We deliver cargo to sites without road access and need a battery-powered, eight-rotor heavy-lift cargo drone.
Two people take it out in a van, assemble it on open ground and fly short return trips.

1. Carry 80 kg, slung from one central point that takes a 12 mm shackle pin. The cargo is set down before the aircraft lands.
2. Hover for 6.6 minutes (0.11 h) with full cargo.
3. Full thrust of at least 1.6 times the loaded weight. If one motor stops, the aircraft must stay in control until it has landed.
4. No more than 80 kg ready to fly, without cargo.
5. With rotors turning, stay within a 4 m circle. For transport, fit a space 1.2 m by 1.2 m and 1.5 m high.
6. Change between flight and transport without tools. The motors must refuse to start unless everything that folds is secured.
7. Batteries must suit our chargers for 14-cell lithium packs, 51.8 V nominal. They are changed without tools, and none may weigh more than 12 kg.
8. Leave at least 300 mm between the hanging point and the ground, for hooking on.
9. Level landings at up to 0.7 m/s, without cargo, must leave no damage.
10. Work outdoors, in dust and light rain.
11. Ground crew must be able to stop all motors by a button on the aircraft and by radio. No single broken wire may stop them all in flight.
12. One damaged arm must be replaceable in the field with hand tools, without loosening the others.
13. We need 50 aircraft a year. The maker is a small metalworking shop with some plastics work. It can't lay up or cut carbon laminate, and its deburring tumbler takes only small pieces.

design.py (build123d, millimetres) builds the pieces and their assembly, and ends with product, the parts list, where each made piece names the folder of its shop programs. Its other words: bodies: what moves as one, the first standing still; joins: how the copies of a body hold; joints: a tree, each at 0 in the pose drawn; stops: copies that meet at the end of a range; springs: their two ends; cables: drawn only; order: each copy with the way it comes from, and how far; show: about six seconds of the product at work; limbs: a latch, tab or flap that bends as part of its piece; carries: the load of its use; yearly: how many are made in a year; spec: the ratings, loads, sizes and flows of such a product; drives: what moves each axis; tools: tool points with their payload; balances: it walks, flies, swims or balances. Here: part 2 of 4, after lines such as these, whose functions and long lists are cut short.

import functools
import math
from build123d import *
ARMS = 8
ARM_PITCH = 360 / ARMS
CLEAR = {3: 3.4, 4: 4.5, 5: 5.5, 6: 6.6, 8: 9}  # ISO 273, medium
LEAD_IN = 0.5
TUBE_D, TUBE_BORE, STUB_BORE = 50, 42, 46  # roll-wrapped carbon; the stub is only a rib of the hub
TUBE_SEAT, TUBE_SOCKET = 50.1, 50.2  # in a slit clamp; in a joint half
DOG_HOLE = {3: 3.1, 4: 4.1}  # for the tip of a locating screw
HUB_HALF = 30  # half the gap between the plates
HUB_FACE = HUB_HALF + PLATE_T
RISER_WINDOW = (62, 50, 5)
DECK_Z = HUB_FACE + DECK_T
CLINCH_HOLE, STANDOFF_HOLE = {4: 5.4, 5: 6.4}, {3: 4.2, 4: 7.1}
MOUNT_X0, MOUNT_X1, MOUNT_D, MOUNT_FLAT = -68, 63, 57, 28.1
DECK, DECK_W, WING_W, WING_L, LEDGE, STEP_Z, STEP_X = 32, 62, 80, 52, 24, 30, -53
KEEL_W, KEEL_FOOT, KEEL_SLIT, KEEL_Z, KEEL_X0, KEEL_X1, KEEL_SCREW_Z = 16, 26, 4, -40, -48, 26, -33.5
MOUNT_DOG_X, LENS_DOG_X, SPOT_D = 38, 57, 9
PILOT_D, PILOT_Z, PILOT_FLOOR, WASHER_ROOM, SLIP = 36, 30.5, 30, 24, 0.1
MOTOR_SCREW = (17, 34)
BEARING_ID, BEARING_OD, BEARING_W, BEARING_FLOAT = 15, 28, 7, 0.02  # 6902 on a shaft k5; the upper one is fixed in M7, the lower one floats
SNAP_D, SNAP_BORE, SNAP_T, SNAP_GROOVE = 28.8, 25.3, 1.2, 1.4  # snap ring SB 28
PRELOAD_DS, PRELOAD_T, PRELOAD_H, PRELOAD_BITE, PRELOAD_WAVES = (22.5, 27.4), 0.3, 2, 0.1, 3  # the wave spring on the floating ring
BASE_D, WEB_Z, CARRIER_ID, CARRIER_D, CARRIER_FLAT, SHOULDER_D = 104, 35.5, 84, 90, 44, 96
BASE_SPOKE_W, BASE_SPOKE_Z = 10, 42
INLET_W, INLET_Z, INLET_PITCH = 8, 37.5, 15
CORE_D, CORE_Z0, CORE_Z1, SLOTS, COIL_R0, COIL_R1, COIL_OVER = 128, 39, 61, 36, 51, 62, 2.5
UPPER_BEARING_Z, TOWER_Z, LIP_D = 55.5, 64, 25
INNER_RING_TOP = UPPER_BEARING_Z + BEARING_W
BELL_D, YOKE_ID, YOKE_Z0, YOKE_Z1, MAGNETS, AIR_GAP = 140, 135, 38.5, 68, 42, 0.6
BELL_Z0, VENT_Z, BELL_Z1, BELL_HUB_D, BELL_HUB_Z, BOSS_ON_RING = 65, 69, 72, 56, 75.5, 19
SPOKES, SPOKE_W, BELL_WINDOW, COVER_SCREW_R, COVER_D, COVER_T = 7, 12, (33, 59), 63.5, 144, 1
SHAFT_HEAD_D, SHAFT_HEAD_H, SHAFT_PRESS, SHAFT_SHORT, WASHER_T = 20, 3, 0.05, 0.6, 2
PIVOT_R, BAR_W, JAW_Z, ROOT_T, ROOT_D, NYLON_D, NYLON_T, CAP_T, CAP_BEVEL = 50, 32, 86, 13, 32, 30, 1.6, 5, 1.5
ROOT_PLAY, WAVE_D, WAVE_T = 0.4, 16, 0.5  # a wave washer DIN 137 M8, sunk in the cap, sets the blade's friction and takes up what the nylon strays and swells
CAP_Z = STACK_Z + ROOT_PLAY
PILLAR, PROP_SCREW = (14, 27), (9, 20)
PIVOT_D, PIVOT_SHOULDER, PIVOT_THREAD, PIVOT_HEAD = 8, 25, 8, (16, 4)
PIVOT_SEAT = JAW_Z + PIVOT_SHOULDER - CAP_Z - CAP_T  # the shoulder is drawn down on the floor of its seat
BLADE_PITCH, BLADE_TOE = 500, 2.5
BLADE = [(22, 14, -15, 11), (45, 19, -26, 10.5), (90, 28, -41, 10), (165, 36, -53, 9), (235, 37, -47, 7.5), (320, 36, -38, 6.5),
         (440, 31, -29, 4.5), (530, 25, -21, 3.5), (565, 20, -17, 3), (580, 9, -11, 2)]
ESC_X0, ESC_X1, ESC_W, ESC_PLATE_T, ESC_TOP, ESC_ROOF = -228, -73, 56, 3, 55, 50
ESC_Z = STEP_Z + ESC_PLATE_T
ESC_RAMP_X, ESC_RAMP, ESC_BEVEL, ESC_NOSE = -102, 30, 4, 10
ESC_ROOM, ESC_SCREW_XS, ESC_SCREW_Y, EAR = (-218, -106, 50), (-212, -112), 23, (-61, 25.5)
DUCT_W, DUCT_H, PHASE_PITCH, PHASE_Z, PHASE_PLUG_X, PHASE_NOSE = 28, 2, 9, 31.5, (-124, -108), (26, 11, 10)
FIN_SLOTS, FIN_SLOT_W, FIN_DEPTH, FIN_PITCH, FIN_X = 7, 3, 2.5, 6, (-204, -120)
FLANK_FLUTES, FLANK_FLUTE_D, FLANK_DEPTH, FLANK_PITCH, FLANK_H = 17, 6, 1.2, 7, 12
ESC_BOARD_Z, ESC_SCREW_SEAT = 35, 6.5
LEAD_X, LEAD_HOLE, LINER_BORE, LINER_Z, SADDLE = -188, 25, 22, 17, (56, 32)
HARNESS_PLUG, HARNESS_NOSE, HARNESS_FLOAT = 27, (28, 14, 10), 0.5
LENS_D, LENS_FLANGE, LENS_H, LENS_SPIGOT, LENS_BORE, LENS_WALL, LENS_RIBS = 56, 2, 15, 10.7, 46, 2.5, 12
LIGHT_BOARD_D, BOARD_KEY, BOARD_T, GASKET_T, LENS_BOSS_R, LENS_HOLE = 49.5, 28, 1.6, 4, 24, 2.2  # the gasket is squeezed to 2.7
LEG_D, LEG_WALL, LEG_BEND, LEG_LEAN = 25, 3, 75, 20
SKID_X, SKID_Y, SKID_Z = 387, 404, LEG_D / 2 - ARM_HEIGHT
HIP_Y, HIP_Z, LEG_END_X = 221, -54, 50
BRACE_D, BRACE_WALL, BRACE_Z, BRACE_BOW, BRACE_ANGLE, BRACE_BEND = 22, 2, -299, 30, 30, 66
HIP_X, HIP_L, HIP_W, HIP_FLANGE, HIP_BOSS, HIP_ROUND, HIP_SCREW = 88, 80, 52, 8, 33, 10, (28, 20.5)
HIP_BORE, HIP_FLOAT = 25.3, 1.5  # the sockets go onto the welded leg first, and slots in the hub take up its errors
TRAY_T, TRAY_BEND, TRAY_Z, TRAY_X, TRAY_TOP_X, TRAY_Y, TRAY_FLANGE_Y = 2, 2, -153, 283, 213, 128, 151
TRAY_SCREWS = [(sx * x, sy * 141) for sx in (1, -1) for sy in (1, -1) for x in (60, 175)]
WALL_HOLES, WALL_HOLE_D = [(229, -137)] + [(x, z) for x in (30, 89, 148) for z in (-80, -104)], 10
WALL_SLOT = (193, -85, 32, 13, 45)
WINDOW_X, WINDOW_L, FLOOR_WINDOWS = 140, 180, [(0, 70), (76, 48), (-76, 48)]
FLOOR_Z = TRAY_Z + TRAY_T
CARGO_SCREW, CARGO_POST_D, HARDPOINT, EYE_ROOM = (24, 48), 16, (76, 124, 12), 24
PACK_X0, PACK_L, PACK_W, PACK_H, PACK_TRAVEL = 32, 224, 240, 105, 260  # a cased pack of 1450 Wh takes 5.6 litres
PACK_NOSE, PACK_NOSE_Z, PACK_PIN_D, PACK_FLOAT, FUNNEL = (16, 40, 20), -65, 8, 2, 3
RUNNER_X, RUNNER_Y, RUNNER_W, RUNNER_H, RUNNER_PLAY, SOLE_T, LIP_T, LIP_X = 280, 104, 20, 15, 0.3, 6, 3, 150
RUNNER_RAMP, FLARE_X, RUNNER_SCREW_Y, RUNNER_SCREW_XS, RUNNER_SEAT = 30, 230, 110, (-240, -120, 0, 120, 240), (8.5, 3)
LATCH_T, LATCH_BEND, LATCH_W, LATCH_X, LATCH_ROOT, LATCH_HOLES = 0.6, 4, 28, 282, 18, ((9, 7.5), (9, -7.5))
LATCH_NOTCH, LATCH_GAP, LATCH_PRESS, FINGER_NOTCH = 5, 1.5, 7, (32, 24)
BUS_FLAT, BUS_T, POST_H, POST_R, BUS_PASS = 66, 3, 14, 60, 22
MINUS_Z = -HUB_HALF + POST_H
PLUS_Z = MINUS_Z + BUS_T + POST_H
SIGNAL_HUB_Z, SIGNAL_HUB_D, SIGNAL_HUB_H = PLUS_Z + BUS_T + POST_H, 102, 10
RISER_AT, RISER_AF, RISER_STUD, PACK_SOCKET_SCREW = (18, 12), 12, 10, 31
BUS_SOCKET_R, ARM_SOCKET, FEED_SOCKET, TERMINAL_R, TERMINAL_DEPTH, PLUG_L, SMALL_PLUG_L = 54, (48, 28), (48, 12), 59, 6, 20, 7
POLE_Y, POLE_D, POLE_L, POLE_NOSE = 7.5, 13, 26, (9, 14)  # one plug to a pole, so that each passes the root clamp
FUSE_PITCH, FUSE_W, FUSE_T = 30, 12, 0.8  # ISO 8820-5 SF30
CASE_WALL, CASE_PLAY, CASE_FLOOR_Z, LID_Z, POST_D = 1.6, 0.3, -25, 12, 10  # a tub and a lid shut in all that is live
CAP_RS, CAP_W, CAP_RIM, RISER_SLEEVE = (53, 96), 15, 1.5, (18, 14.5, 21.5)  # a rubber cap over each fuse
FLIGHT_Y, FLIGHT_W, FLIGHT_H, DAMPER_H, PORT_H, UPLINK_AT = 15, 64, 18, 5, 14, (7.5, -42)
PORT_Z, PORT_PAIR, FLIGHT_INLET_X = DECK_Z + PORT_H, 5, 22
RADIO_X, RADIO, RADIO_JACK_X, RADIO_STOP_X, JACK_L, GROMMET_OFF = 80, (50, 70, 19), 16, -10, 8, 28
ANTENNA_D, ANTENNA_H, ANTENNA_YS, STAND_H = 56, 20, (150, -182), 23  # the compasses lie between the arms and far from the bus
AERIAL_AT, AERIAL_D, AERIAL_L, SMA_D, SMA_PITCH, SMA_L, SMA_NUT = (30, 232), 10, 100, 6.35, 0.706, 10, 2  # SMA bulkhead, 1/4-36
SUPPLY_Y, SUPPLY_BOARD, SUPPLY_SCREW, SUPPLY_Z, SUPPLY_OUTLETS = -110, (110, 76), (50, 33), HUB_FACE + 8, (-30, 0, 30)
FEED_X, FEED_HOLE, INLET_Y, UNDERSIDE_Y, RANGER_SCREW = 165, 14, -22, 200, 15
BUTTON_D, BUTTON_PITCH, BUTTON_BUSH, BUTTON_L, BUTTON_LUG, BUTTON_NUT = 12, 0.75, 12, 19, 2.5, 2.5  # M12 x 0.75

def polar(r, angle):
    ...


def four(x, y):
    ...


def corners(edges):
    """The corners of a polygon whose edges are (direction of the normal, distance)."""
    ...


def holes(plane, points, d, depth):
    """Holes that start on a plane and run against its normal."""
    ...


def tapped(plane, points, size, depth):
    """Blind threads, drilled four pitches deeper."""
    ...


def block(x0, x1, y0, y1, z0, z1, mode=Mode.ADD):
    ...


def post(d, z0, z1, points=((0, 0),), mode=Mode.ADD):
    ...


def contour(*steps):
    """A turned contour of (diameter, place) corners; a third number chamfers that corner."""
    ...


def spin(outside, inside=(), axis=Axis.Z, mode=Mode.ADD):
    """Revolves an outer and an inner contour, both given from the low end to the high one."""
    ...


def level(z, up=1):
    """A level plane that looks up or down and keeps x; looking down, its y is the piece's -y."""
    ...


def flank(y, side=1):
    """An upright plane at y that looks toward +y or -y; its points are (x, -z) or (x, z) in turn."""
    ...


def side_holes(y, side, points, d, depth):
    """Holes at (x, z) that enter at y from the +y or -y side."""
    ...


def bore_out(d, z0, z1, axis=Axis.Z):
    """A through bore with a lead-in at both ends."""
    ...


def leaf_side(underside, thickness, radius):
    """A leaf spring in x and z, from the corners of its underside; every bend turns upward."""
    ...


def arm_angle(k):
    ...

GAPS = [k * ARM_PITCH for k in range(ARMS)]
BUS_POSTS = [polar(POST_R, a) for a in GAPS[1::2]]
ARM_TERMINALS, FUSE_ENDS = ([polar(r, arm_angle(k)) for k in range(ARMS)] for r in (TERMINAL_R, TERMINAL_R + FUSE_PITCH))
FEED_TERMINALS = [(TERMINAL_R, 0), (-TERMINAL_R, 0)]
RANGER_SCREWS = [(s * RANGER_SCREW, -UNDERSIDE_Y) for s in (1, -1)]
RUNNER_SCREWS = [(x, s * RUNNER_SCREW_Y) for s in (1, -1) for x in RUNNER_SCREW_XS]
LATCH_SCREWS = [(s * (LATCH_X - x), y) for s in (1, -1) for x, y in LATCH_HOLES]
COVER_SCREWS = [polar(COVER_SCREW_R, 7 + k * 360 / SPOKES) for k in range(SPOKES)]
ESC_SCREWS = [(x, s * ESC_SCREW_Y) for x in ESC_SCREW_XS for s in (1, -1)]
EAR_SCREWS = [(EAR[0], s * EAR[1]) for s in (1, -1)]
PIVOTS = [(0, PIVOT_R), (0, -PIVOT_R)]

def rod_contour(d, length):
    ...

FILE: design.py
def make_controller_plate():
    with BuildPart() as plate:
        with BuildSketch() as plan:
            with Locations(((ESC_X0 + ESC_X1) / 2, 0)):
                Rectangle(ESC_X1 - ESC_X0, ESC_W)
            with Locations(((ESC_X1 + STEP_X - 1) / 2, 0)):
                Rectangle(STEP_X - 1 - ESC_X1, DECK_W)
            with Locations((STEP_X, 0)):
                Rectangle(2 * (STEP_X - MOUNT_X0), DUCT_W + 8, mode=Mode.SUBTRACT)
                Rectangle(2 * (STEP_X - PHASE_PLUG_X[0] + 1), DUCT_W, mode=Mode.SUBTRACT)
            with Locations((LEAD_X, 0)):
                Rectangle(HARNESS_PLUG + 2 * HARNESS_FLOAT, HARNESS_PLUG + 2 * HARNESS_FLOAT, mode=Mode.SUBTRACT)
            fillet(plan.vertices(), 1)
        extrude(amount=ESC_PLATE_T)
        top = level(ESC_PLATE_T)
        holes(top, ESC_SCREWS, 3, ESC_PLATE_T)
        holes(top, EAR_SCREWS, CLEAR[4], ESC_PLATE_T)
    return plate.part


def controller_room():
    """The housing's pocket, with a boss left in each corner."""
    x0, x1, width = ESC_ROOM
    with BuildSketch() as room:
        with Locations(((x0 + x1) / 2, 0)):
            Rectangle(x1 - x0, 2 * ESC_SCREW_Y - 8)
            Rectangle(x1 - x0 - 28, width)
        fillet(room.vertices().filter_by(lambda v: v.X in (x0, x1) or abs(v.Y) == width / 2), 4.5)
    return room.sketch


def fin_slots():
    with BuildSketch() as slots:
        with Locations((sum(FIN_X) / 2, 0)), GridLocations(0, FIN_PITCH, 1, FIN_SLOTS):
            SlotOverall(FIN_X[1] - FIN_X[0], FIN_SLOT_W)
    return slots.sketch


ESC_RAMP_Z = ESC_TOP - (ESC_X1 - ESC_RAMP_X) * math.tan(math.radians(ESC_RAMP))
FLANK_POINTS = [(sum(FIN_X) / 2 + s * (k - (FLANK_FLUTES - 1) / 2) * FLANK_PITCH, s * ((ESC_W + FLANK_FLUTE_D) / 2 - FLANK_DEPTH)) for s in (1, -1) for k in range(FLANK_FLUTES)]


def make_controller_housing():
    room, slots = controller_room(), fin_slots()
    with BuildPart() as housing:
        with BuildSketch(Plane.XZ):
            Polygon((ESC_X0, ESC_Z), (ESC_X1, ESC_Z), (ESC_X1, ESC_RAMP_Z), (ESC_RAMP_X, ESC_TOP), (ESC_X0 + ESC_NOSE, ESC_TOP), (ESC_X0, ESC_TOP - ESC_NOSE), align=None)
        extrude(amount=ESC_W / 2, both=True)
        with BuildSketch(Plane.YZ) as section:
            with Locations((0, ESC_TOP / 2)):
                Rectangle(ESC_W, ESC_TOP)
            chamfer(section.vertices().group_by(Axis.Y)[-1], ESC_BEVEL)
        extrude(amount=ESC_X0, mode=Mode.INTERSECT)
        extrude(level(ESC_Z) * room, ESC_ROOF - ESC_Z, dir=(0, 0, 1), mode=Mode.SUBTRACT)
        extrude(level(ESC_TOP) * slots, FIN_DEPTH, dir=(0, 0, -1), mode=Mode.SUBTRACT)
        block(ESC_ROOM[1] - 1, ESC_X1, -DUCT_W / 2, DUCT_W / 2, ESC_Z, ESC_Z + DUCT_H, Mode.SUBTRACT)
        post(FLANK_FLUTE_D, ESC_Z, ESC_Z + FLANK_H, FLANK_POINTS, Mode.SUBTRACT)
        holes(level(ESC_TOP), ESC_SCREWS, CLEAR[3], ESC_TOP - ESC_Z)
        holes(level(ESC_TOP), ESC_SCREWS, ESC_SCREW_SEAT, ESC_TOP - ESC_ROOF)
    return housing.part


def make_saddle():
    """Carries the controller's tail and the harness plug on the tube, and lines the hole that the leads pass."""
    with BuildPart() as saddle:
        with BuildSketch(level(STEP_Z)):
            RectangleRounded(*SADDLE, 6)
        extrude(amount=-STEP_Z / 2)
        Cylinder(TUBE_SEAT / 2, 2 * SADDLE[0], rotation=(0, 90, 0), mode=Mode.SUBTRACT)
        post(LEAD_HOLE - 0.4, LINER_Z, STEP_Z)
        post(LINER_BORE, LINER_Z, STEP_Z, mode=Mode.SUBTRACT)
    return saddle.part


PHASE_MOUTH, HARNESS_MOUTH = (Pos(x, 0, ESC_BOARD_Z) * Rot(0, 90, 0) for x in (sum(PHASE_PLUG_X) / 2, LEAD_X))


def make_controller_board():
    """The board with its capacitors, the spreader over its transistors and two sockets; no lead is fixed to it."""
    x0, top = ESC_ROOM[0], ESC_BOARD_Z + BOARD_T
    with BuildPart() as board:
        block(x0 + 3, PHASE_PLUG_X[1], -17, 17, ESC_BOARD_Z, top)
        block(x0 + 52, PHASE_PLUG_X[0] - 2, -15, 15, top, ESC_ROOF)
        with Locations(*[(x0 + 12, y, top + 4.9) for y in (-11, 0, 11)]):
            Cylinder(5, 16, rotation=(0, 90, 0))
        block(x0 + 42, x0 + 50, -4, 4, top, top + 1.5)
        block(*PHASE_PLUG_X, -15, 15, top, ESC_ROOF - 2)
        block(LEAD_X - 9, LEAD_X + 9, -16, 16, top, ESC_ROOF - 2)
        for mouth, nose in ((PHASE_MOUTH, PHASE_NOSE), (HARNESS_MOUTH, HARNESS_NOSE)):
            with Locations(mouth):
                keyed_nose(*nose, Mode.SUBTRACT)
    return board.part


def make_harness_plug():
    """Ends the arm's power, signal and light leads. It stands on the saddle, floats in the controller plate, and the controller is lowered onto it."""
    with BuildPart() as plug:
        with BuildSketch(level(STEP_Z)), Locations((LEAD_X, 0)):
            RectangleRounded(HARNESS_PLUG, HARNESS_PLUG, 2)
        extrude(amount=ESC_BOARD_Z - STEP_Z)
        with Locations(HARNESS_MOUTH):
            keyed_nose(*HARNESS_NOSE, Mode.ADD)
    return plug.part


def make_phase_plug():
    """Ends the motor's leads. Its flange rests over the controller plate's slot, and the controller is lowered onto it."""
    with BuildPart() as plug:
        block(*PHASE_PLUG_X, 0.5 - DUCT_W / 2, DUCT_W / 2 - 0.5, PHASE_Z - 4, ESC_Z)
        block(*PHASE_PLUG_X, -17, 17, ESC_Z, ESC_BOARD_Z)
        with Locations(PHASE_MOUTH):
            keyed_nose(*PHASE_NOSE, Mode.ADD)
    return plug.part


# ---- Motor. Base, shaft, bell and stator keep the heights that they have over the tube's axis; the small rings and the cover start at 0.
BASE_OUT = contour((PILOT_D - SLIP - 0.6, PILOT_Z + 0.2), (PILOT_D - SLIP, PILOT_Z + 0.5), (PILOT_D - SLIP, DECK), (BASE_D, DECK, LEAD_IN), (BASE_D, WEB_Z, LEAD_IN), (SHOULDER_D, WEB_Z),
                   (SHOULDER_D, CORE_Z0), (CARRIER_D - SLIP, CORE_Z0), (CARRIER_D - SLIP, CORE_Z1, LEAD_IN), (PILOT_D, CORE_Z1), (PILOT_D, TOWER_Z - LEAD_IN), (PILOT_D - 1, TOWER_Z))
SNAP_Z, FLOAT_BORE = UPPER_BEARING_Z - SNAP_T, BEARING_OD + BEARING_FLOAT
BASE_IN = contour((FLOAT_BORE + 0.6, PILOT_Z + 0.2), (FLOAT_BORE, PILOT_Z + 0.5), (FLOAT_BORE, SNAP_Z), (BEARING_OD, UPPER_BEARING_Z), (BEARING_OD, INNER_RING_TOP),
                  (LIP_D, INNER_RING_TOP), (LIP_D, TOWER_Z))
SNAP_SEAT = (SNAP_D, SNAP_Z, SNAP_Z + SNAP_GROOVE)


def base_vents():
    """The four windows between the base's spokes."""
    with BuildSketch() as vents:
        Circle(CARRIER_ID / 2)
        Circle(PILOT_D / 2 + 1, mode=Mode.SUBTRACT)
        for x, y in four(*MOTOR_SCREW)[:2]:
            Rectangle(BASE_D, BASE_SPOKE_W, rotation=math.degrees(math.atan2(y, x)), mode=Mode.SUBTRACT)
        fillet(vents.vertices(), 3.5)
    return vents.sketch


INLETS = [a for a in range(0, 360, INLET_PITCH) if all(math.dist(polar(CARRIER_ID / 2, a), p) > INLET_W for p in four(*MOTOR_SCREW))]


def make_motor_base():
    """The bell draws air in between the ribs of the foot, and up through the vents."""
    vents = base_vents()
    with BuildPart() as base:
        spin(BASE_OUT, BASE_IN)
        post(*SNAP_SEAT, mode=Mode.SUBTRACT)
        with BuildSketch(level(BASE_SPOKE_Z)):
            Circle(CARRIER_ID / 2)
            Circle(PILOT_D / 2, mode=Mode.SUBTRACT)
        extrude(amount=CORE_Z1 - BASE_SPOKE_Z, mode=Mode.SUBTRACT)
        block(CARRIER_FLAT - SLIP, BASE_D, -BASE_D, BASE_D, CORE_Z0, CORE_Z1, Mode.SUBTRACT)  # keys the stator
        extrude(level(DECK) * vents, BASE_SPOKE_Z - DECK, dir=(0, 0, 1), mode=Mode.SUBTRACT)
        with BuildSketch(level(DECK)), Locations(*[Rot(0, 0, a) * Pos(BASE_D / 2, 0) for a in INLETS]):
            SlotCenterToCenter(BASE_D - CARRIER_ID, INLET_W)
        extrude(amount=INLET_Z - DECK, mode=Mode.SUBTRACT)
        holes(level(BASE_SPOKE_Z), four(*MOTOR_SCREW), 4, BASE_SPOKE_Z - DECK)
    return base.part


# The upper bearing lies between the base's lip and a snap ring, and takes the thrust both ways. The lower one floats clear of the mount;
# the wave spring presses it with 60 N, and takes up 0.5 either way of what rings and sleeves stray.
LOWER_RING_TOP = PILOT_Z + BEARING_W
INNER_SLEEVE_L, SLEEVE_L = UPPER_BEARING_Z - LOWER_RING_TOP, SNAP_Z - LOWER_RING_TOP - PRELOAD_H
SLEEVE_OUT, SLEEVE_IN = contour((BEARING_OD - 0.7, 0), (BEARING_OD - 0.1, 0.3), (BEARING_OD - 0.1, SLEEVE_L - 0.3), (BEARING_OD - 0.7, SLEEVE_L)), [(LIP_D - 1, 0), (LIP_D - 1, SLEEVE_L)]


def make_bearing_sleeve():
    with BuildPart() as sleeve:
        spin(SLEEVE_OUT, SLEEVE_IN)
    return sleeve.part


def make_snap_ring():
    with BuildPart() as ring:
        spin(*[[(d, 0), (d, SNAP_T)] for d in (SNAP_D, SNAP_BORE)])
        block(0, SNAP_D, -3, 3, 0, SNAP_T, Mode.SUBTRACT)
    return ring.part


def make_preload_spring():
    """One open turn of waved strip, whose crests press on ring and sleeve."""
    swing = (PRELOAD_H - PRELOAD_T) / 2 + PRELOAD_BITE
    inner, outer = (d / 2 for d in PRELOAD_DS)
    with BuildPart() as spring:
        for angle in range(15, 360, 15):
            middle = (*polar((inner + outer) / 2, angle), PRELOAD_H / 2 + polar(swing, PRELOAD_WAVES * angle)[1])
            with BuildSketch(Plane(middle, (*polar(1, angle), 0), (*polar(1, angle + 90), 0))):
                Rectangle(outer - inner, PRELOAD_T)
        loft()
    return spring.part


INNER_SLEEVE_OUT, INNER_SLEEVE_IN = ([(d, 0), (d, INNER_SLEEVE_L)] for d in (BOSS_ON_RING, BEARING_ID + SLIP))


def make_inner_sleeve():
    """Lets the shaft's screw clamp both inner rings without loading the balls."""
    with BuildPart() as sleeve:
        spin(INNER_SLEEVE_OUT, INNER_SLEEVE_IN)
    return sleeve.part


SHAFT_FOOT, SHAFT_TOP, SHAFT_THREAD = PILOT_Z + SHAFT_SHORT, BELL_HUB_Z + SHAFT_HEAD_H, 13
SHAFT_OUT = contour((BEARING_ID - 1, SHAFT_FOOT), (BEARING_ID, SHAFT_FOOT + LEAD_IN), (BEARING_ID, INNER_RING_TOP + 1), (BEARING_ID + SHAFT_PRESS, INNER_RING_TOP + 1.5),
                    (BEARING_ID + SHAFT_PRESS, BELL_HUB_Z), (SHAFT_HEAD_D - SLIP, BELL_HUB_Z), (SHAFT_HEAD_D - SLIP, SHAFT_TOP - LEAD_IN), (SHAFT_HEAD_D - SLIP - 1, SHAFT_TOP))


def make_motor_shaft():
    with BuildPart() as shaft:
        spin(SHAFT_OUT)
        tapped(level(SHAFT_FOOT, -1), [(0, 0)], 5, SHAFT_THREAD)
    return shaft.part


def make_shaft_washer():
    """Of spring temper, as it bridges the gap to the shaft's end; its screw is tightened to 4 N m."""
    with BuildPart() as washer:
        with BuildSketch():
            Circle(BOSS_ON_RING / 2)
            Circle(CLEAR[5] / 2, mode=Mode.SUBTRACT)
        extrude(amount=WASHER_T)
    return washer.part


BELL_OUT = contour((BOSS_ON_RING, INNER_RING_TOP), (BOSS_ON_RING, BELL_Z0), (YOKE_ID - SLIP, BELL_Z0, LEAD_IN), (YOKE_ID - SLIP, YOKE_Z1), (BELL_D, YOKE_Z1), (BELL_D, BELL_Z1),
                   (BELL_HUB_D, BELL_Z1), (BELL_HUB_D, BELL_HUB_Z - LEAD_IN), (BELL_HUB_D - 1, BELL_HUB_Z))
BELL_IN = contour((BEARING_ID, INNER_RING_TOP), (BEARING_ID, BELL_HUB_Z - LEAD_IN), (BEARING_ID + 1, BELL_HUB_Z))


def between_spokes(r0, r1, radius):
    with BuildSketch() as gaps:
        Circle(r1)
        Circle(r0, mode=Mode.SUBTRACT)
        with PolarLocations(r1 / 2, SPOKES, 7):
            Rectangle(r1 + 2, SPOKE_W, mode=Mode.SUBTRACT)
        fillet(gaps.vertices(), radius)
    return gaps.sketch


def make_rotor_bell():
    windows, vents = between_spokes(*BELL_WINDOW, 4.5), between_spokes(BELL_WINDOW[0], BELL_D / 2 + 10, 4.5)
    with BuildPart() as bell:
        spin(BELL_OUT, BELL_IN)
        extrude(level(BELL_Z0) * windows, BELL_Z1 - BELL_Z0, dir=(0, 0, 1), mode=Mode.SUBTRACT)
        extrude(level(VENT_Z) * vents, BELL_Z1 - VENT_Z, dir=(0, 0, 1), mode=Mode.SUBTRACT)
        holes(level(BELL_Z1), COVER_SCREWS, 3, BELL_Z1 - BELL_Z0)
        holes(level(BELL_HUB_Z), four(*PROP_SCREW), 5, BELL_HUB_Z - BELL_Z0)
    return bell.part


def make_bell_cover():
    with BuildPart() as cover:
        with BuildSketch():
            Circle(COVER_D / 2)
            Circle(BELL_HUB_D / 2 + 0.15, mode=Mode.SUBTRACT)
            with Locations(*COVER_SCREWS):
                Circle(CLEAR[3] / 2, mode=Mode.SUBTRACT)
        extrude(amount=COVER_T)
    return cover.part


@functools.cache
def make_stator_core():
    with BuildPart() as core:
        with BuildSketch(level(CORE_Z0)):
            Circle(CORE_D / 2)
            Circle(COIL_R1, mode=Mode.SUBTRACT)
            with PolarLocations(CORE_D / 2, SLOTS, 180 / SLOTS):
                Rectangle(6, 2, mode=Mode.SUBTRACT)
            with PolarLocations((COIL_R0 + COIL_R1) / 2, SLOTS):
                Rectangle(COIL_R1 - COIL_R0 + 2, 4)
            Circle(COIL_R0 - 0.5)
            Circle(CARRIER_D / 2, mode=Mode.SUBTRACT)
            with Locations((CARRIER_FLAT + 1, 0)):
                Rectangle(2, 20)
        extrude(amount=CORE_Z1 - CORE_Z0)
    return core.part


TERMINAL_X = -COIL_R1 + 2


def make_stator_winding():
    height = CORE_Z1 - CORE_Z0
    with BuildPart() as coil:
        with BuildSketch(Plane.YZ.offset(COIL_R0)), Locations((0, CORE_Z0 + height / 2)):
            RectangleRounded(8.4, height + 2 * COIL_OVER, 3)
            Rectangle(4, height, mode=Mode.SUBTRACT)
        extrude(amount=COIL_R1 - COIL_R0 - 0.5)
    with BuildPart() as winding:
        with PolarLocations(0, SLOTS):
            add(coil.part)
        spin(*[[(2 * r, z) for z in (CORE_Z0 - COIL_OVER + 0.5, CORE_Z0 - 1)] for r in (COIL_R0 + 2, COIL_R0 - 1)])
        for y in (-PHASE_PITCH, 0, PHASE_PITCH):
            block(TERMINAL_X, TERMINAL_X + 4, y - 3, y + 3, PHASE_Z - 2, CORE_Z0 - 2)
    return winding.part

def make_rotor_ring():
    with BuildPart() as ring:
        spin([(BELL_D, YOKE_Z0), (BELL_D, YOKE_Z1)], [(YOKE_ID, YOKE_Z0), (YOKE_ID, YOKE_Z1)])
        with BuildSketch(level(CORE_Z0)), PolarLocations(CORE_D / 2 + AIR_GAP, MAGNETS):
            Rectangle(3.5, 8, align=(Align.MIN, Align.CENTER))
        extrude(amount=CORE_Z1 - CORE_Z0)
    return ring.part


def make_bearing_ring(bore, outside):
    with BuildPart() as ring:
        spin([(outside, 0), (outside, BEARING_W)], [(bore, 0), (bore, BEARING_W)])
    return ring.part


# ---- Propeller
def clamp_bar():
    with BuildSketch() as bar:
        SlotCenterToCenter(2 * PIVOT_R, BAR_W, rotation=90)
    return bar.sketch


def make_propeller_hub():
    with BuildPart() as hub:
        extrude(level(BELL_HUB_Z) * clamp_bar(), JAW_Z - BELL_HUB_Z, dir=(0, 0, 1))
        for side in (1, -1):
            block(-BAR_W / 2, BAR_W / 2, side * PILLAR[0], side * PILLAR[1], JAW_Z, CAP_Z)
        holes(level(JAW_Z), [(0, 0)], SHAFT_HEAD_D, JAW_Z - BELL_HUB_Z)
        holes(level(CAP_Z), four(*PROP_SCREW), CLEAR[5], CAP_Z - BELL_HUB_Z)
        holes(level(JAW_Z), PIVOTS, PIVOT_D + 0.1, PIVOT_SEAT)
        holes(level(JAW_Z), PIVOTS, 6, JAW_Z - BELL_HUB_Z)
    return hub.part


def make_propeller_cap():
    with BuildPart() as cap:
        extrude(clamp_bar(), CAP_T, dir=(0, 0, 1))
        chamfer(cap.faces().sort_by(Axis.Z)[-1].edges(), CAP_BEVEL)
        holes(level(CAP_T), four(*PROP_SCREW), CLEAR[5], CAP_T)
        holes(level(CAP_T), PIVOTS, PIVOT_D + 0.1, CAP_T)
        holes(level(0, -1), PIVOTS, WAVE_D + 0.5, WAVE_T)
    return cap.part


def aerofoil(span, lead, trail, thickness):
    """A cambered section, set at the angle of the blade's pitch; the root blends to level."""
    slope = BLADE_PITCH / (2 * math.pi * (PIVOT_R + span)) * min(1, (span / BLADE[3][0]) ** 1.5)
    half = lambda t: 5 * thickness * (0.2969 * math.sqrt(t) - 0.126 * t - 0.3516 * t ** 2 + 0.2843 * t ** 3 - 0.1015 * t ** 4) + 0.3 * t
    camber = lambda t: 0.16 * (lead - trail) * (t * (1 - t) - 0.2)
    stations = [(t, 1) for t in (1, 0.8, 0.55, 0.3, 0.12, 0.03, 0)] + [(t, -1) for t in (0.03, 0.12, 0.3, 0.55, 0.8, 1)]
    points = [Vector(span, y := lead + (trail - lead) * t, y * slope + camber(t) + side * half(t)) for t, side in stations]
    return Wire([Edge.make_spline(points, parameters=list(range(len(points)))), Edge.make_line(points[-1], points[0])])


@functools.cache
def make_blade_ccw():
    """Spans along +x and leads toward +y."""
    vane = Solid.make_loft([aerofoil(*row) for row in [(6, 12, -12, 10), *BLADE]])
    with BuildPart() as blade:
        Cylinder(ROOT_D / 2, ROOT_T)
        add(vane)
        Hole(PIVOT_D / 2 + 0.05)
    return blade.part


def make_blade_cw():
    with BuildPart() as blade:
        add(make_blade_ccw())
        mirror(about=Plane.XZ, mode=Mode.REPLACE)
    return blade.part


# ---- Tip light
LENS_DOG_Z = LENS_DOG_X - MOUNT_X1


def lens_room():
    """The hollow, with two bosses that keep the screw holes blind."""
    with BuildPart(mode=Mode.PRIVATE) as room:
        spin([(LENS_BORE, -LENS_SPIGOT), (LENS_BORE - 1.2, LENS_H - LENS_WALL)])
        fillet(room.edges().sort_by(Axis.Z)[-1], 3.5)
        with Locations(*[(0, s * LENS_BOSS_R, -LENS_SPIGOT) for s in (1, -1)]):
            Cone(2.8, 3.1, LENS_SPIGOT + LENS_H, align=(Align.CENTER, Align.CENTER, Align.MIN), mode=Mode.SUBTRACT)
    return room.part


def lens_blank():
    """The lens as moulded."""
    room = lens_room()
    cup_d = LENS_BORE + 2 * LENS_WALL - 0.6
    with BuildPart() as rib:
        spin([(8.4, LENS_FLANGE - 1), (7.4, LENS_H - 0.3)])
        fillet(rib.edges().sort_by(Axis.Z)[-1], 3)
    with BuildPart() as lens:
        spin([(TUBE_D - 0.6, -LENS_SPIGOT), (TUBE_D - 0.35, 0), (LENS_D, 0), (LENS_D - 0.2, LENS_FLANGE), (cup_d, LENS_FLANGE), (cup_d - 0.8, LENS_H)])
        fillet(lens.edges().sort_by(Axis.Z)[-1], 6)
        with PolarLocations(LENS_BORE / 2 - 0.2, LENS_RIBS, 180 / LENS_RIBS):
            add(rib.part)
        spin([(26, LENS_H - 1), (20, LENS_H + 1), (10, LENS_H + 1.6)])
        add(room, mode=Mode.SUBTRACT)
    return lens.part


def make_lens():
    blank = lens_blank()
    with BuildPart() as lens:
        add(blank)
        for side in (1, -1):
            side_holes(side * TUBE_D / 2, side, [(0, LENS_DOG_Z)], DOG_HOLE[3], LENS_HOLE)
    return lens.part


def make_lens_gasket():
    with BuildPart() as gasket:
        with BuildSketch():
            Circle(LIGHT_BOARD_D / 2)
            Circle(LIGHT_BOARD_D / 2 - 4.5, mode=Mode.SUBTRACT)
        extrude(amount=GASKET_T)
    return gasket.part


def make_light_board():
    """Its tab lies in the mount's slit."""
    with BuildPart() as board:
        with BuildSketch():
            Circle(LIGHT_BOARD_D / 2)
            Rectangle(BOARD_KEY, KEEL_SLIT - 1, align=(Align.MIN, Align.CENTER))
        extrude(amount=BOARD_T)
    return board.part


# ---- Legs, in the frame of the hub
def on_leg(z, side=1):
    """The middle of a leg's upright at a height."""
    return Vector(SKID_X - (z - SKID_Z) * math.tan(math.radians(LEG_LEAN)), side * (SKID_Y + (HIP_Y - SKID_Y) * (z - SKID_Z) / (HIP_Z - SKID_Z)), z)


def leg_corners():
    return [Vector(LEG_END_X, HIP_Y, HIP_Z), on_leg(HIP_Z), on_leg(SKID_Z), on_leg(SKID_Z, -1), on_leg(HIP_Z, -1), Vector(LEG_END_X, -HIP_Y, HIP_Z)]


def brace_corners():
    bow = Vector(-math.cos(math.radians(LEG_LEAN)), 0, -math.sin(math.radians(LEG_LEAN))) * BRACE_BOW
    run = Vector(0, BRACE_BOW / math.tan(math.radians(BRACE_ANGLE)), 0)
    return [on_leg(BRACE_Z), on_leg(BRACE_Z) + bow - run, on_leg(BRACE_Z, -1) + bow + run, on_leg(BRACE_Z, -1)]


def bends(points, radius):
    """For each corner of a bent line: where its bend starts, its middle, and where it ends."""
    result = []
    for a, b, c in zip(points, points[1:], points[2:]):
        u, v = (b - a).normalized(), (c - b).normalized()
        half = math.radians(u.get_angle(v)) / 2
        reach = radius * math.tan(half)
        result.append((b - u * reach, b + (v - u).normalized() * radius * (1 / math.cos(half) - 1), b + v * reach))
    return result


def bent_tube(points, radius, d, wall):
    edges, last = [], points[0]
    for start, middle, end in bends(points, radius):
        edges += [Edge.make_line(last, start), Edge.make_three_point_arc(start, middle, end)]
        last = end
    mouth = Plane(points[0], z_dir=points[1] - points[0])
    section = Face(Wire.make_circle(d / 2, mouth), [Wire.make_circle(d / 2 - wall, mouth)])
    sweep(section, Wire([*edges, Edge.make_line(last, points[-1])]))


def make_leg():
    with BuildPart() as leg:
        bent_tube(leg_corners(), LEG_BEND, LEG_D, LEG_WALL)
        for side in (1, -1):
            side_holes(side * (HIP_Y + LEG_D), side, [(HIP_X, HIP_Z)], CLEAR[5], 2 * LEG_D)
    return leg.part


def make_brace():
    with BuildPart() as brace:
        bent_tube(brace_corners(), BRACE_BEND, BRACE_D, BRACE_WALL)
        for side in (1, -1):  # coped to the legs
            with Locations(Plane(on_leg(BRACE_Z, side), z_dir=on_leg(HIP_Z, side) - on_leg(SKID_Z, side))):
                Cylinder(LEG_D / 2 + 0.1, 3 * LEG_D, mode=Mode.SUBTRACT)
    return brace.part


HIP_TOP = -HUB_FACE - HIP_Z


def make_leg_socket():
    """The leg runs along x through the origin."""
    with BuildPart() as socket:
        with BuildSketch(Plane.YZ) as section:
            with Locations((0, HIP_TOP)):
                Rectangle(HIP_BOSS, HIP_TOP + HIP_BOSS / 2, align=(Align.CENTER, Align.MAX))
            fillet(section.vertices().group_by(Axis.Y)[0], HIP_ROUND)
            with Locations((0, HIP_TOP - HIP_FLANGE / 2)):
                Rectangle(HIP_W, HIP_FLANGE)
        extrude(amount=HIP_L / 2, both=True)
        bore_out(HIP_BORE, -HIP_L / 2, HIP_L / 2, Axis.X)
        holes(level(HIP_TOP), four(*HIP_SCREW), 5, HIP_FLANGE)
        side_holes(HIP_BOSS / 2, 1, [(0, 0)], CLEAR[5], HIP_BOSS)
    return socket.part


# ---- Tray, in the frame of the hub, and cargo point
TRAY_FOLD = TRAY_BEND + TRAY_T


def tray_floor_holes():
    with BuildSketch() as cuts:
        for y, width in FLOOR_WINDOWS:
            with Locations((WINDOW_X, y), (-WINDOW_X, y)):
                RectangleRounded(WINDOW_L, width, 18)
        with Locations(*RUNNER_SCREWS, *LATCH_SCREWS):
            Circle(CLINCH_HOLE[4] / 2)
        with Locations(*four(*CARGO_SCREW)):
            Circle(CLEAR[8] / 2)
        Circle(EYE_ROOM / 2)
    return cuts.sketch


def tray_wall():
    """A wall between its bends, in x and z."""
    z0, z1 = TRAY_Z + TRAY_FOLD, -HUB_FACE - TRAY_FOLD
    x, z, length, width, angle = WALL_SLOT
    with BuildSketch() as wall:
        Polygon((-TRAY_X, z0), (TRAY_X, z0), (TRAY_TOP_X, z1), (-TRAY_TOP_X, z1), align=None)
        for side in (1, -1):
            with Locations(*[(side * hx, hz) for hx, hz in WALL_HOLES]):
                Circle(WALL_HOLE_D / 2, mode=Mode.SUBTRACT)
            with Locations((side * x, z)):
                SlotOverall(length, width, rotation=side * angle, mode=Mode.SUBTRACT)
    return wall.sketch


def make_tray():
    wall, cuts = tray_wall(), tray_floor_holes()
    inner_y, flange_z = TRAY_Y - TRAY_T, -HUB_FACE - TRAY_T
    with BuildPart() as tray:
        with BuildSketch(Plane.YZ) as section:
            Polygon((0, TRAY_Z), (TRAY_Y, TRAY_Z), (TRAY_Y, flange_z), (TRAY_FLANGE_Y, flange_z), (TRAY_FLANGE_Y, -HUB_FACE), (inner_y, -HUB_FACE), (inner_y, FLOOR_Z), (0, FLOOR_Z), align=None)
            at = lambda *points: [v for v in section.vertices() if (round(v.X, 3), round(v.Y, 3)) in points]
            fillet(at((TRAY_Y, TRAY_Z), (inner_y, -HUB_FACE)), TRAY_FOLD)
            fillet(at((TRAY_Y, flange_z), (inner_y, FLOOR_Z)), TRAY_BEND)
            mirror(about=Plane.YZ)
        extrude(amount=TRAY_X, both=True)
        with BuildSketch(Plane.XZ):
            add(wall)
            with Locations((0, TRAY_Z + TRAY_FOLD / 2)):
                Rectangle(2 * TRAY_X, TRAY_FOLD)
            with Locations((0, -HUB_FACE - TRAY_FOLD / 2)):
                Rectangle(2 * TRAY_TOP_X, TRAY_FOLD)
        extrude(amount=TRAY_FLANGE_Y + 1, both=True, mode=Mode.INTERSECT)
        extrude(level(TRAY_Z) * cuts, TRAY_T, dir=(0, 0, 1), mode=Mode.SUBTRACT)
        holes(level(-HUB_FACE), TRAY_SCREWS, CLEAR[6], TRAY_T)
    return tray.part


def make_hardpoint():
    with BuildPart() as plate:
        with BuildSketch():
            RectangleRounded(*HARDPOINT[:2], 9)
        extrude(amount=HARDPOINT[2])
        holes(level(HARDPOINT[2]), four(*CARGO_SCREW), CLEAR[8], HARDPOINT[2])
        holes(level(HARDPOINT[2]), [(0, 0)], 12, HARDPOINT[2])
    return plate.part


def make_eye_bolt():
    """DIN 580 M12."""
    with BuildPart() as eye:
        post(12, -20.5, 0)
        post(30, 0, 10)
        with Locations((0, 0, 26)):
            Torus(21, 6, rotation=(90, 0, 0))
    return eye.part


PACK_X1, PACK_Z0, GUIDE_Y = PACK_X0 + PACK_L, FLOOR_Z + SOLE_T, PACK_W / 2 + RUNNER_PLAY
LIP_Y, LIP_Z, RUNNER_BACK = PACK_W / 2 - LIP_T, RUNNER_H - LIP_T, RUNNER_Y + RUNNER_W
RAMP_X = RUNNER_X - (RUNNER_H - 1) / math.tan(math.radians(RUNNER_RAMP))


def runner_side():
    """In x and z, with a ramp at each end."""
    with BuildSketch() as side:
        Polygon((-RUNNER_X, 0), (RUNNER_X, 0), (RUNNER_X, 1), (RAMP_X, RUNNER_H), (-RAMP_X, RUNNER_H), (-RUNNER_X, 1), align=None)
    return side.sketch


def runner_rebate():
    """In plan; the wall flares toward both ends."""
    half = [(RUNNER_X, RUNNER_Y), (RUNNER_X, RUNNER_BACK), (FLARE_X, GUIDE_Y)]
    with BuildSketch() as rebate:
        Polygon(*half, *[(-x, y) for x, y in half[::-1]], align=None)
    return rebate.sketch


def runner_lip():
    """In x and z."""
    with BuildSketch() as lip:
        Polygon((1 - LIP_X, LIP_Z), (LIP_X - 1, LIP_Z), (LIP_X, LIP_Z + 1), (LIP_X, RUNNER_H), (-LIP_X, RUNNER_H), (-LIP_X, LIP_Z + 1), align=None)
    return lip.sketch


def make_pack_runner():
    """The pack slides on its sole, along its wall; its lip holds the pack down, and stops one that is upside down."""
    side, rebate, lip = runner_side(), runner_rebate(), runner_lip()
    with BuildPart() as runner:
        extrude(flank(RUNNER_BACK, -1) * side, RUNNER_W, dir=(0, -1, 0))
        extrude(level(SOLE_T) * rebate, RUNNER_H, dir=(0, 0, 1), mode=Mode.SUBTRACT)
        extrude(flank(GUIDE_Y, -1) * lip, GUIDE_Y - LIP_Y, dir=(0, -1, 0))
        screws = [(x, RUNNER_SCREW_Y) for x in RUNNER_SCREW_XS]
        holes(level(SOLE_T), screws, *RUNNER_SEAT)
        holes(level(SOLE_T), screws, CLEAR[4], SOLE_T)
    return runner.part


NOTCH_X = PACK_X1 - FINGER_NOTCH[0]
LATCH = [(0, 0), (LATCH_ROOT, 0), (LATCH_X - NOTCH_X + LATCH_NOTCH - LATCH_GAP, SOLE_T + LATCH_NOTCH - LATCH_T)]


def make_pack_latch():
    """The pack rides it down on the way in, and it rises into the pack's notch; a finger presses it down to free the pack."""
    side = leaf_side(LATCH, LATCH_T, LATCH_BEND)
    with BuildPart() as latch:
        extrude(Plane.XZ * side, LATCH_W / 2, both=True)
        holes(level(LATCH_T), LATCH_HOLES, CLEAR[4], LATCH_T)
    return latch.part


NOSE_X = PACK_X0 - PACK_NOSE[0]
PACK_PINS = [(s * PACK_NOSE[1] / 4, PACK_NOSE_Z) for s in (1, -1)]


def round_nose(x0, x1, margin, mode=Mode.ADD):
    """A block that stands a margin off the pack's plug on all four sides."""
    y, z = PACK_NOSE[1] / 2 + margin, PACK_NOSE[2] / 2 + margin
    block(x0, x1, -y, y, PACK_NOSE_Z - z, PACK_NOSE_Z + z, mode)


def make_pack():
    with BuildPart() as pack:
        block(PACK_X0, PACK_X1, -PACK_W / 2, PACK_W / 2, PACK_Z0, PACK_Z0 + PACK_H)
        fillet(pack.edges().filter_by(Axis.X).group_by(Axis.Z)[-1], 8)
        chamfer(pack.edges().filter_by(Axis.X).group_by(Axis.Z)[0], 1)
        for side in (1, -1):  # grooves for the runners' lips
            block(PACK_X0, PACK_X1, side * (LIP_Y - 0.5), side * PACK_W, FLOOR_Z + LIP_Z - 0.5, FLOOR_Z + RUNNER_H + 0.5, Mode.SUBTRACT)
        for x, height in ((NOTCH_X - LATCH_NOTCH, LATCH_NOTCH), (NOTCH_X, FINGER_NOTCH[1])):  # a notch for the latch, and room for a finger over it
            block(x, PACK_X1, -LATCH_W / 2 - 3, LATCH_W / 2 + 3, PACK_Z0, PACK_Z0 + height, Mode.SUBTRACT)
        block(PACK_X1 - 35, PACK_X1, -55, 55, PACK_Z0 + 35, PACK_Z0 + 90, Mode.SUBTRACT)
        with Locations((PACK_X1 - 7, 0, PACK_Z0 + 62.5)):  # the handle, with room for fingers behind it
            Cylinder(6, 110, rotation=(90, 0, 0))
        round_nose(NOSE_X, PACK_X0, 0)
        chamfer(pack.faces().sort_by(Axis.X)[0].edges(), 1.5)
        holes(Plane.YZ.offset(PACK_X0 - 3), PACK_PINS, PACK_PIN_D, PACK_NOSE[0])
    return pack.part


# ---- Power bus
PLUS_RISERS, MINUS_RISERS = four(*RISER_AT)[::2], four(*RISER_AT)[1::2]
RISER_THREAD = 11


INSERT_X, INSERT_WALL = NOSE_X - 6, FUNNEL + 1


def make_pack_socket():
    """Hangs under the lower plate, in the frame of the hub."""
    x, y = RISER_AT
    with BuildPart() as socket:
        block(4, PACK_X0, -PACK_SOCKET_SCREW - 6, PACK_SOCKET_SCREW + 6, PACK_NOSE_Z - 22, -HUB_FACE)
        chamfer(socket.edges().filter_by(Axis.X).group_by(Axis.Z)[0], 8)
        round_nose(INSERT_X, PACK_X0, INSERT_WALL + PACK_FLOAT, Mode.SUBTRACT)
        holes(level(-HUB_FACE), [(x, y), (x, -y)], 6, RISER_STUD + 2)
        holes(level(-HUB_FACE), [(x, PACK_SOCKET_SCREW), (x, -PACK_SOCKET_SCREW)], 5, 12)
    return socket.part


def make_socket_insert():
    """Floats in the socket on braids and centring springs, so that the contacts bear neither pack nor cargo."""
    mouth = PACK_X0 - 0.5
    with BuildPart() as insert:
        round_nose(INSERT_X, mouth, INSERT_WALL)
        round_nose(NOSE_X - 0.5, mouth, 0.2, Mode.SUBTRACT)
        chamfer(insert.faces().sort_by(Axis.X)[-1].inner_wires()[0].edges(), FUNNEL)
        with BuildSketch(Plane.YZ.offset(INSERT_X)), Locations(*PACK_PINS):
            Circle(PACK_PIN_D / 2)
        extrude(amount=PACK_X0 - 4 - INSERT_X)
        chamfer([e for e in insert.edges().filter_by(GeomType.CIRCLE) if e.center().X > NOSE_X], 1)
    return insert.part


def riser_stud():
    return contour((4.6, -RISER_STUD), (6, 0.7 - RISER_STUD), (6, -2), (4.6, -2), (4.6, 0))


def riser(top):
    with BuildPart() as bar:
        with BuildSketch():
            RegularPolygon(RISER_AF / 2, 6, major_radius=False)
        extrude(amount=top + HUB_FACE)
        spin(riser_stud())
        tapped(level(top + HUB_FACE), [(0, 0)], 6, RISER_THREAD)
    return bar.part


def make_minus_riser():
    return riser(MINUS_Z)


def make_plus_riser():
    return riser(PLUS_Z)


def make_bus_plate():
    """As the minus plate lies; the plus plate is the same piece turned over."""
    with BuildPart() as plate:
        with BuildSketch() as plan:
            Polygon(*corners([(arm_angle(k), BUS_FLAT) for k in range(ARMS)]), align=None)
            fillet(plan.vertices(), 20)
        extrude(amount=BUS_T)
        holes(level(BUS_T), BUS_POSTS + ARM_TERMINALS + FEED_TERMINALS, CLEAR[5], BUS_T)
        holes(level(BUS_T), MINUS_RISERS, CLEAR[6], BUS_T)
        holes(level(BUS_T), PLUS_RISERS, BUS_PASS, BUS_T)
    return plate.part


def keyed_nose(width, height, depth, mode):
    """A plug's nose or its socket's mouth: it reaches from x = 0 to -depth, and two cut corners key it."""
    w, h, c = width / 2, height / 2, height / 3
    outline = [(0, -w, -h), (0, w, -h), (0, w, h - c), (0, w - c, h), (0, c - w, h), (0, -w, h - c)]
    add(Solid.extrude(Face(Wire.make_polygon(outline)), (-depth, 0, 0)), mode=mode)


TERMINAL_AT, FUSE_END_AT = TERMINAL_R - BUS_SOCKET_R, TERMINAL_R + FUSE_PITCH - BUS_SOCKET_R
# Tapped terminals, as (x, z of the mouth, way that the mouth looks, depth)
FEED_TAPS = [(TERMINAL_AT, up * POST_H / 2, up, TERMINAL_DEPTH) for up in (1, -1)]
ARM_TAPS = [(TERMINAL_AT, POST_H / 2, 1, TERMINAL_DEPTH + 1), FEED_TAPS[1], (FUSE_END_AT, POST_H / 2 + BUS_T, 1, TERMINAL_DEPTH + 4)]


def pole_nose(sign, x, y, mode):
    """Plus is round and minus square, so that neither enters the other's mouth."""
    d, depth = POLE_NOSE
    with Locations((x - depth / 2, y, 0)):
        if sign > 0:
            Cylinder(d / 2, depth, rotation=(0, 90, 0), mode=mode)
        else:
            Box(depth, d - 1, d - 1, mode=mode)


def make_arm_socket():
    """Stands between the bus plates. Minus comes from the lower plate; the upper inner thread is insulated, and plus comes through the fuse."""
    length, width = ARM_SOCKET
    with BuildPart() as socket:
        block(0, length, -width / 2, width / 2, -POST_H / 2, POST_H / 2)
        post(FUSE_W, POST_H / 2, POST_H / 2 + BUS_T, [(FUSE_END_AT, 0)])
        for sign in (1, -1):
            pole_nose(sign, length, sign * POLE_Y, Mode.SUBTRACT)
        for x, z, up, depth in ARM_TAPS:
            holes(level(z, up), [(x, 0)], 5, depth)
    return socket.part


def make_pole_plug(sign):
    with BuildPart() as plug:
        spin(rod_contour(POLE_D, POLE_L), axis=Axis.X)
        pole_nose(sign, 0, 0, Mode.ADD)
    return plug.part


def make_fuse():
    with BuildPart() as fuse:
        block(-5.5, FUSE_PITCH + 5.5, -FUSE_W / 2, FUSE_W / 2, 0, FUSE_T)
        block(7.5, FUSE_PITCH - 7.5, -FUSE_W / 2, FUSE_W / 2, -2.5, 5.5)
        holes(level(FUSE_T), [(0, 0), (FUSE_PITCH, 0)], CLEAR[5], FUSE_T)
    return fuse.part


def make_feed_socket():
    """Stands between the bus plates, with a tapped terminal against each."""
    length, width = FEED_SOCKET
    with BuildPart() as socket:
        block(0, length, -width / 2, width / 2, -POST_H / 2, POST_H / 2)
        with Locations((length, 0, 0)):
            keyed_nose(width - 3, 8, 12, Mode.SUBTRACT)
        for x, z, up, depth in FEED_TAPS:
            holes(level(z, up), [(x, 0)], 5, depth)
    return socket.part


def make_feed_plug():
    width = FEED_SOCKET[1]
    with BuildPart() as plug:
        block(0, PLUG_L, -width / 2, width / 2, -5, 5)
        fillet(plug.edges().filter_by(Axis.X), 2)
        keyed_nose(width - 3, 8, 12, Mode.ADD)
    return plug.part


SENSOR_H = 12


def make_current_sensor():
    with BuildPart() as sensor:
        spin([(BUS_PASS, 0), (BUS_PASS, SENSOR_H)], [(15, 0), (15, SENSOR_H)])
    return sensor.part


LID_FLAT, LID_TOP = BUS_SOCKET_R + ARM_SOCKET[0], LID_Z + CASE_WALL
TUB_FLAT, SOCKET_FOOT = LID_FLAT - CASE_WALL - CASE_PLAY, MINUS_Z + BUS_T


def drum(flat, z0, z1, mode=Mode.ADD):
    """A prism with a face toward each arm and each gap."""
    outline = [(x, y, z0) for x, y in corners([(k * ARM_PITCH / 2, flat) for k in range(2 * ARMS)])]
    add(Solid.extrude(Face(Wire.make_polygon(outline)), (0, 0, z1 - z0)), mode=mode)


def make_bus_tub():
    """In the frame of the hub. Its floor lies over the lower plate's screws, and its boss fills the window round the risers."""
    floor_top, y = CASE_FLOOR_Z + CASE_WALL, RISER_AT[1]
    length, width, radius = RISER_WINDOW
    with BuildPart() as tub:
        drum(TUB_FLAT, -HUB_HALF, SOCKET_FOOT - CASE_PLAY)
        drum(TUB_FLAT - CASE_WALL, -HUB_HALF, CASE_FLOOR_Z, Mode.SUBTRACT)
        drum(TUB_FLAT - CASE_WALL, floor_top, SOCKET_FOOT, Mode.SUBTRACT)
        with BuildSketch(level(CASE_PLAY - HUB_FACE)):
            RectangleRounded(length - 2 * CASE_PLAY, width - 2 * CASE_PLAY, radius)
        extrude(amount=CASE_FLOOR_Z + HUB_FACE - CASE_PLAY)
        post(POST_D, -HUB_HALF, MINUS_Z, BUS_POSTS)
        post(CLEAR[5], -HUB_HALF, MINUS_Z, BUS_POSTS, Mode.SUBTRACT)
        post(BUS_PASS + 2 * CASE_PLAY, -HUB_FACE, floor_top, PLUS_RISERS, Mode.SUBTRACT)
        post(RISER_SLEEVE[1], -HUB_FACE, floor_top, MINUS_RISERS, Mode.SUBTRACT)
        for s in (1, -1):  # ways under the floor for the current sensors' leads
            block(s * RISER_AT[0], s * length, s * y - 2, s * y + 2, -HUB_FACE, CASE_FLOOR_Z, Mode.SUBTRACT)
            block(s * length, s * LID_FLAT, -2.5, 2.5, -HUB_HALF, CASE_FLOOR_Z, Mode.SUBTRACT)
    return tub.part


def cap_outline(margin):
    """A fuse's window, in the frame of its arm."""
    r0, r1 = CAP_RS
    with BuildSketch() as outline, Locations(((r0 + r1) / 2, 0)):
        RectangleRounded(r1 - r0 + 2 * margin, CAP_W + 2 * margin, 2.5 + margin)
    return outline.sketch


def make_bus_lid():
    """In the frame of the hub. Its skirt laps the tub's wall, and is notched over the sockets."""
    window, foot = cap_outline(0), CASE_PLAY - HUB_HALF
    notches = [(arm_angle(k), ARM_SOCKET[1]) for k in range(ARMS)] + [(a, FEED_SOCKET[1]) for a in GAPS[::4]]
    with BuildPart() as lid:
        drum(LID_FLAT, foot, LID_TOP)
        drum(LID_FLAT - CASE_WALL, foot, LID_Z, Mode.SUBTRACT)
        post(POST_D, PLUS_Z + BUS_T, SIGNAL_HUB_Z, BUS_POSTS)
        post(CLEAR[5], PLUS_Z + BUS_T, SIGNAL_HUB_Z, BUS_POSTS, Mode.SUBTRACT)
        for angle, width in notches:
            with Locations(Rot(0, 0, angle)):
                block(TUB_FLAT, LID_FLAT + 1, -width / 2 - CASE_PLAY, width / 2 + CASE_PLAY, foot, PLUS_Z + CASE_PLAY, Mode.SUBTRACT)
        for k in range(ARMS):
            extrude(Rot(0, 0, arm_angle(k)) * (level(LID_Z) * window), CASE_WALL, dir=(0, 0, 1), mode=Mode.SUBTRACT)
    return lid.part


def make_fuse_cap():
    """In the frame of its arm; its lip catches under the lid."""
    lip, neck, rim = cap_outline(0.6), cap_outline(0), cap_outline(CAP_RIM)
    with BuildPart() as cap:
        for outline, z, height in ((lip, LID_Z - 1, 1), (neck, LID_Z, CASE_WALL), (rim, LID_TOP, CAP_RIM)):
            extrude(level(z) * outline, height, dir=(0, 0, 1))
    return cap.part


# ---- Avionics. A port is a place whose +x points out of its unit.
def make_signal_plug():
    with BuildPart() as plug:
        block(0, SMALL_PLUG_L, -4.8, 4.8, -3, 3)
        keyed_nose(8, 4.5, 5, Mode.ADD)
    return plug.part


def ports(places):
    with Locations(*places):
        keyed_nose(8, 4.5, 5, Mode.SUBTRACT)


UPWARD = Rot(0, -90, 0)
SIGNAL_Z = SIGNAL_HUB_Z + SIGNAL_HUB_H / 2
PAIR = (PORT_PAIR, -PORT_PAIR)
# Toward each arm, its controller and its lock switch; toward the gaps, both current sensors, the rangefinder and both stop loops; on top, both uplinks
HUB_SIDE_PORTS = [(arm_angle(k), y) for k in range(ARMS) for y in PAIR] + [(0, 0), (180, 0), (270, 0)] + [(90, y) for y in PAIR]
UPLINKS = [(s * UPLINK_AT[0], UPLINK_AT[1]) for s in (1, -1)]
HUB_PORTS = [Rot(0, 0, a) * Pos(SIGNAL_HUB_D / 2, y, SIGNAL_Z) for a, y in HUB_SIDE_PORTS] + [Pos(*p, SIGNAL_HUB_Z + SIGNAL_HUB_H) * Rot(0, 0, 90) * UPWARD for p in UPLINKS]
FLIGHT_SIDE_PORTS = [(-90, s * x) for x in (UPLINK_AT[0], FLIGHT_INLET_X) for s in (1, -1)] + [(0, 0), (90, 0), (180, 0)]
FLIGHT_PORTS = [Pos(0, FLIGHT_Y, PORT_Z) * Rot(0, 0, a) * Pos(FLIGHT_W / 2, y, 0) for a, y in FLIGHT_SIDE_PORTS]
RADIO_PORTS = [Pos(RADIO_X - RADIO[0] / 2, FLIGHT_Y, PORT_Z) * Rot(0, 0, 180), Pos(RADIO_X, -RADIO[1] / 2, PORT_Z) * Rot(0, 0, -90),
               *[Pos(RADIO_X + RADIO_STOP_X + x, RADIO[1] / 2, PORT_Z) * Rot(0, 0, 90) for x in PAIR]]
ANTENNA_PLACES = [Pos(0, ANTENNA_YS[0], DECK_Z + STAND_H) * Rot(0, 0, -90), Pos(0, ANTENNA_YS[1], HUB_FACE) * Rot(0, 0, 180)]
ANTENNA_PORT = Pos(ANTENNA_D / 2, 0, PORT_H)
RANGER_PORT = Pos(0, -UNDERSIDE_Y, -HUB_FACE) * UPWARD


def make_signal_hub():
    with BuildPart() as hub:
        drum(SIGNAL_HUB_D / 2, SIGNAL_HUB_Z, SIGNAL_HUB_Z + SIGNAL_HUB_H)
        with BuildSketch(level(SIGNAL_HUB_Z)):
            for a in GAPS[1:4:2]:
                SlotCenterToCenter(2 * POST_R, 12, rotation=a)
        extrude(amount=3)
        holes(level(SIGNAL_HUB_Z + 3), BUS_POSTS, CLEAR[5], 3)
        ports(HUB_PORTS)
    return hub.part


def make_flight_controller():
    with BuildPart() as unit:
        with BuildSketch(level(DECK_Z + DAMPER_H)), Locations((0, FLIGHT_Y)):
            RectangleRounded(FLIGHT_W, FLIGHT_W, 5)
        extrude(amount=FLIGHT_H)
        chamfer(unit.faces().sort_by(Axis.Z)[-1].edges(), 2)
        ports(FLIGHT_PORTS)
    return unit.part


def make_damper():
    with BuildPart() as damper:
        post(14, 0, DAMPER_H)
    return damper.part


def make_radio():
    top = DECK_Z + RADIO[2]
    with BuildPart() as radio:
        with BuildSketch(level(DECK_Z)), Locations((RADIO_X, 0)):
            RectangleRounded(*RADIO[:2], 4)
        extrude(amount=RADIO[2])
        with BuildSketch(level(top)), Locations((RADIO_X, 8)):  # fan grille
            Circle(17)
            Circle(7, mode=Mode.SUBTRACT)
            for a in (45, -45):
                Rectangle(36, 2, rotation=a, mode=Mode.SUBTRACT)
        extrude(amount=-5, mode=Mode.SUBTRACT)
        with Locations(*[(RADIO_X + RADIO_JACK_X, s * (RADIO[1] + JACK_L) / 2, PORT_Z) for s in (1, -1)]):  # the aerials' jacks
            Cylinder(SMA_D / 2, JACK_L, rotation=(90, 0, 0))
        ports(RADIO_PORTS)
    return radio.part


def make_antenna():
    with BuildPart() as antenna:
        post(ANTENNA_D, 0, ANTENNA_H)
        fillet(antenna.edges().sort_by(Axis.Z)[-1], 2)
        block(0, ANTENNA_D / 2, -7, 7, 0, ANTENNA_H - 2)
        ports([ANTENNA_PORT])
    return antenna.part


def make_antenna_stand():
    """Lifts the rear antenna into the canopy's boss."""
    with BuildPart() as stand:
        spin([(ANTENNA_D, 0), (ANTENNA_D, 2), (ANTENNA_D - 12, 2), (ANTENNA_D - 12, STAND_H - 2), (ANTENNA_D, STAND_H - 2), (ANTENNA_D, STAND_H)],
             [(ANTENNA_D - 16, 0), (ANTENNA_D - 16, STAND_H)])
    return stand.part


def make_aerial():
    """Hangs upright under the lower plate, in sight of the ground."""
    with BuildPart() as aerial:
        spin([(SMA_D, -SMA_L), (SMA_D, 0), (AERIAL_D + 2, 0), (AERIAL_D + 2, 10), (AERIAL_D, 12), (AERIAL_D, AERIAL_L)])
        fillet(aerial.edges().sort_by(Axis.Z)[-1], 3)
    return aerial.part


def make_rangefinder():
    with BuildPart() as unit:
        with BuildSketch(level(-HUB_FACE)), Locations((0, -UNDERSIDE_Y)):
            RectangleRounded(40, 20, 4)
        extrude(amount=-14)
        holes(level(-HUB_FACE - 14, -1), [(x, UNDERSIDE_Y) for x in (-7, 7)], 11, 2)
        holes(level(-HUB_FACE), RANGER_SCREWS, 3, 8)
        ports([RANGER_PORT])
    return unit.part


def make_supply_board():
    with BuildPart() as board:
        with BuildSketch():
            RectangleRounded(*SUPPLY_BOARD, 3)
        extrude(amount=BOARD_T)
        holes(level(BOARD_T), four(*SUPPLY_SCREW), 3.2, BOARD_T)
    return board.part


def make_arming_button():
    with BuildPart() as button:
        spin([(10, -14), (10, -BUTTON_BUSH), (BUTTON_D, -BUTTON_BUSH), (BUTTON_D, 0), (16, 0), (14, 2), (9, 2), (9, 3.5)])
        for x, y in four(BUTTON_LUG, BUTTON_LUG):
            block(x - 0.5, x + 0.5, y - 0.3, y + 0.3, -BUTTON_L, -14)
    return button.part


def make_grommet(sheet):
    with BuildPart() as grommet:
        spin([(FEED_HOLE, -2), (FEED_HOLE + 2, 0), (FEED_HOLE, 0), (FEED_HOLE, sheet), (18, sheet), (18, sheet + 1.5)], [(8, -2), (8, sheet + 1.5)])
    return grommet.part


# ---- Standard parts
BUTTON_HEAD = {3: (5.7, 1.65, 2), 4: (7.6, 2.2, 2.5), 5: (9.5, 2.75, 3), 6: (10.5, 3.3, 4), 8: (14, 4.4, 5)}
CAP_HEAD = {4: (7, 4, 3), 5: (8.5, 5, 4), 8: (13, 8, 6)}
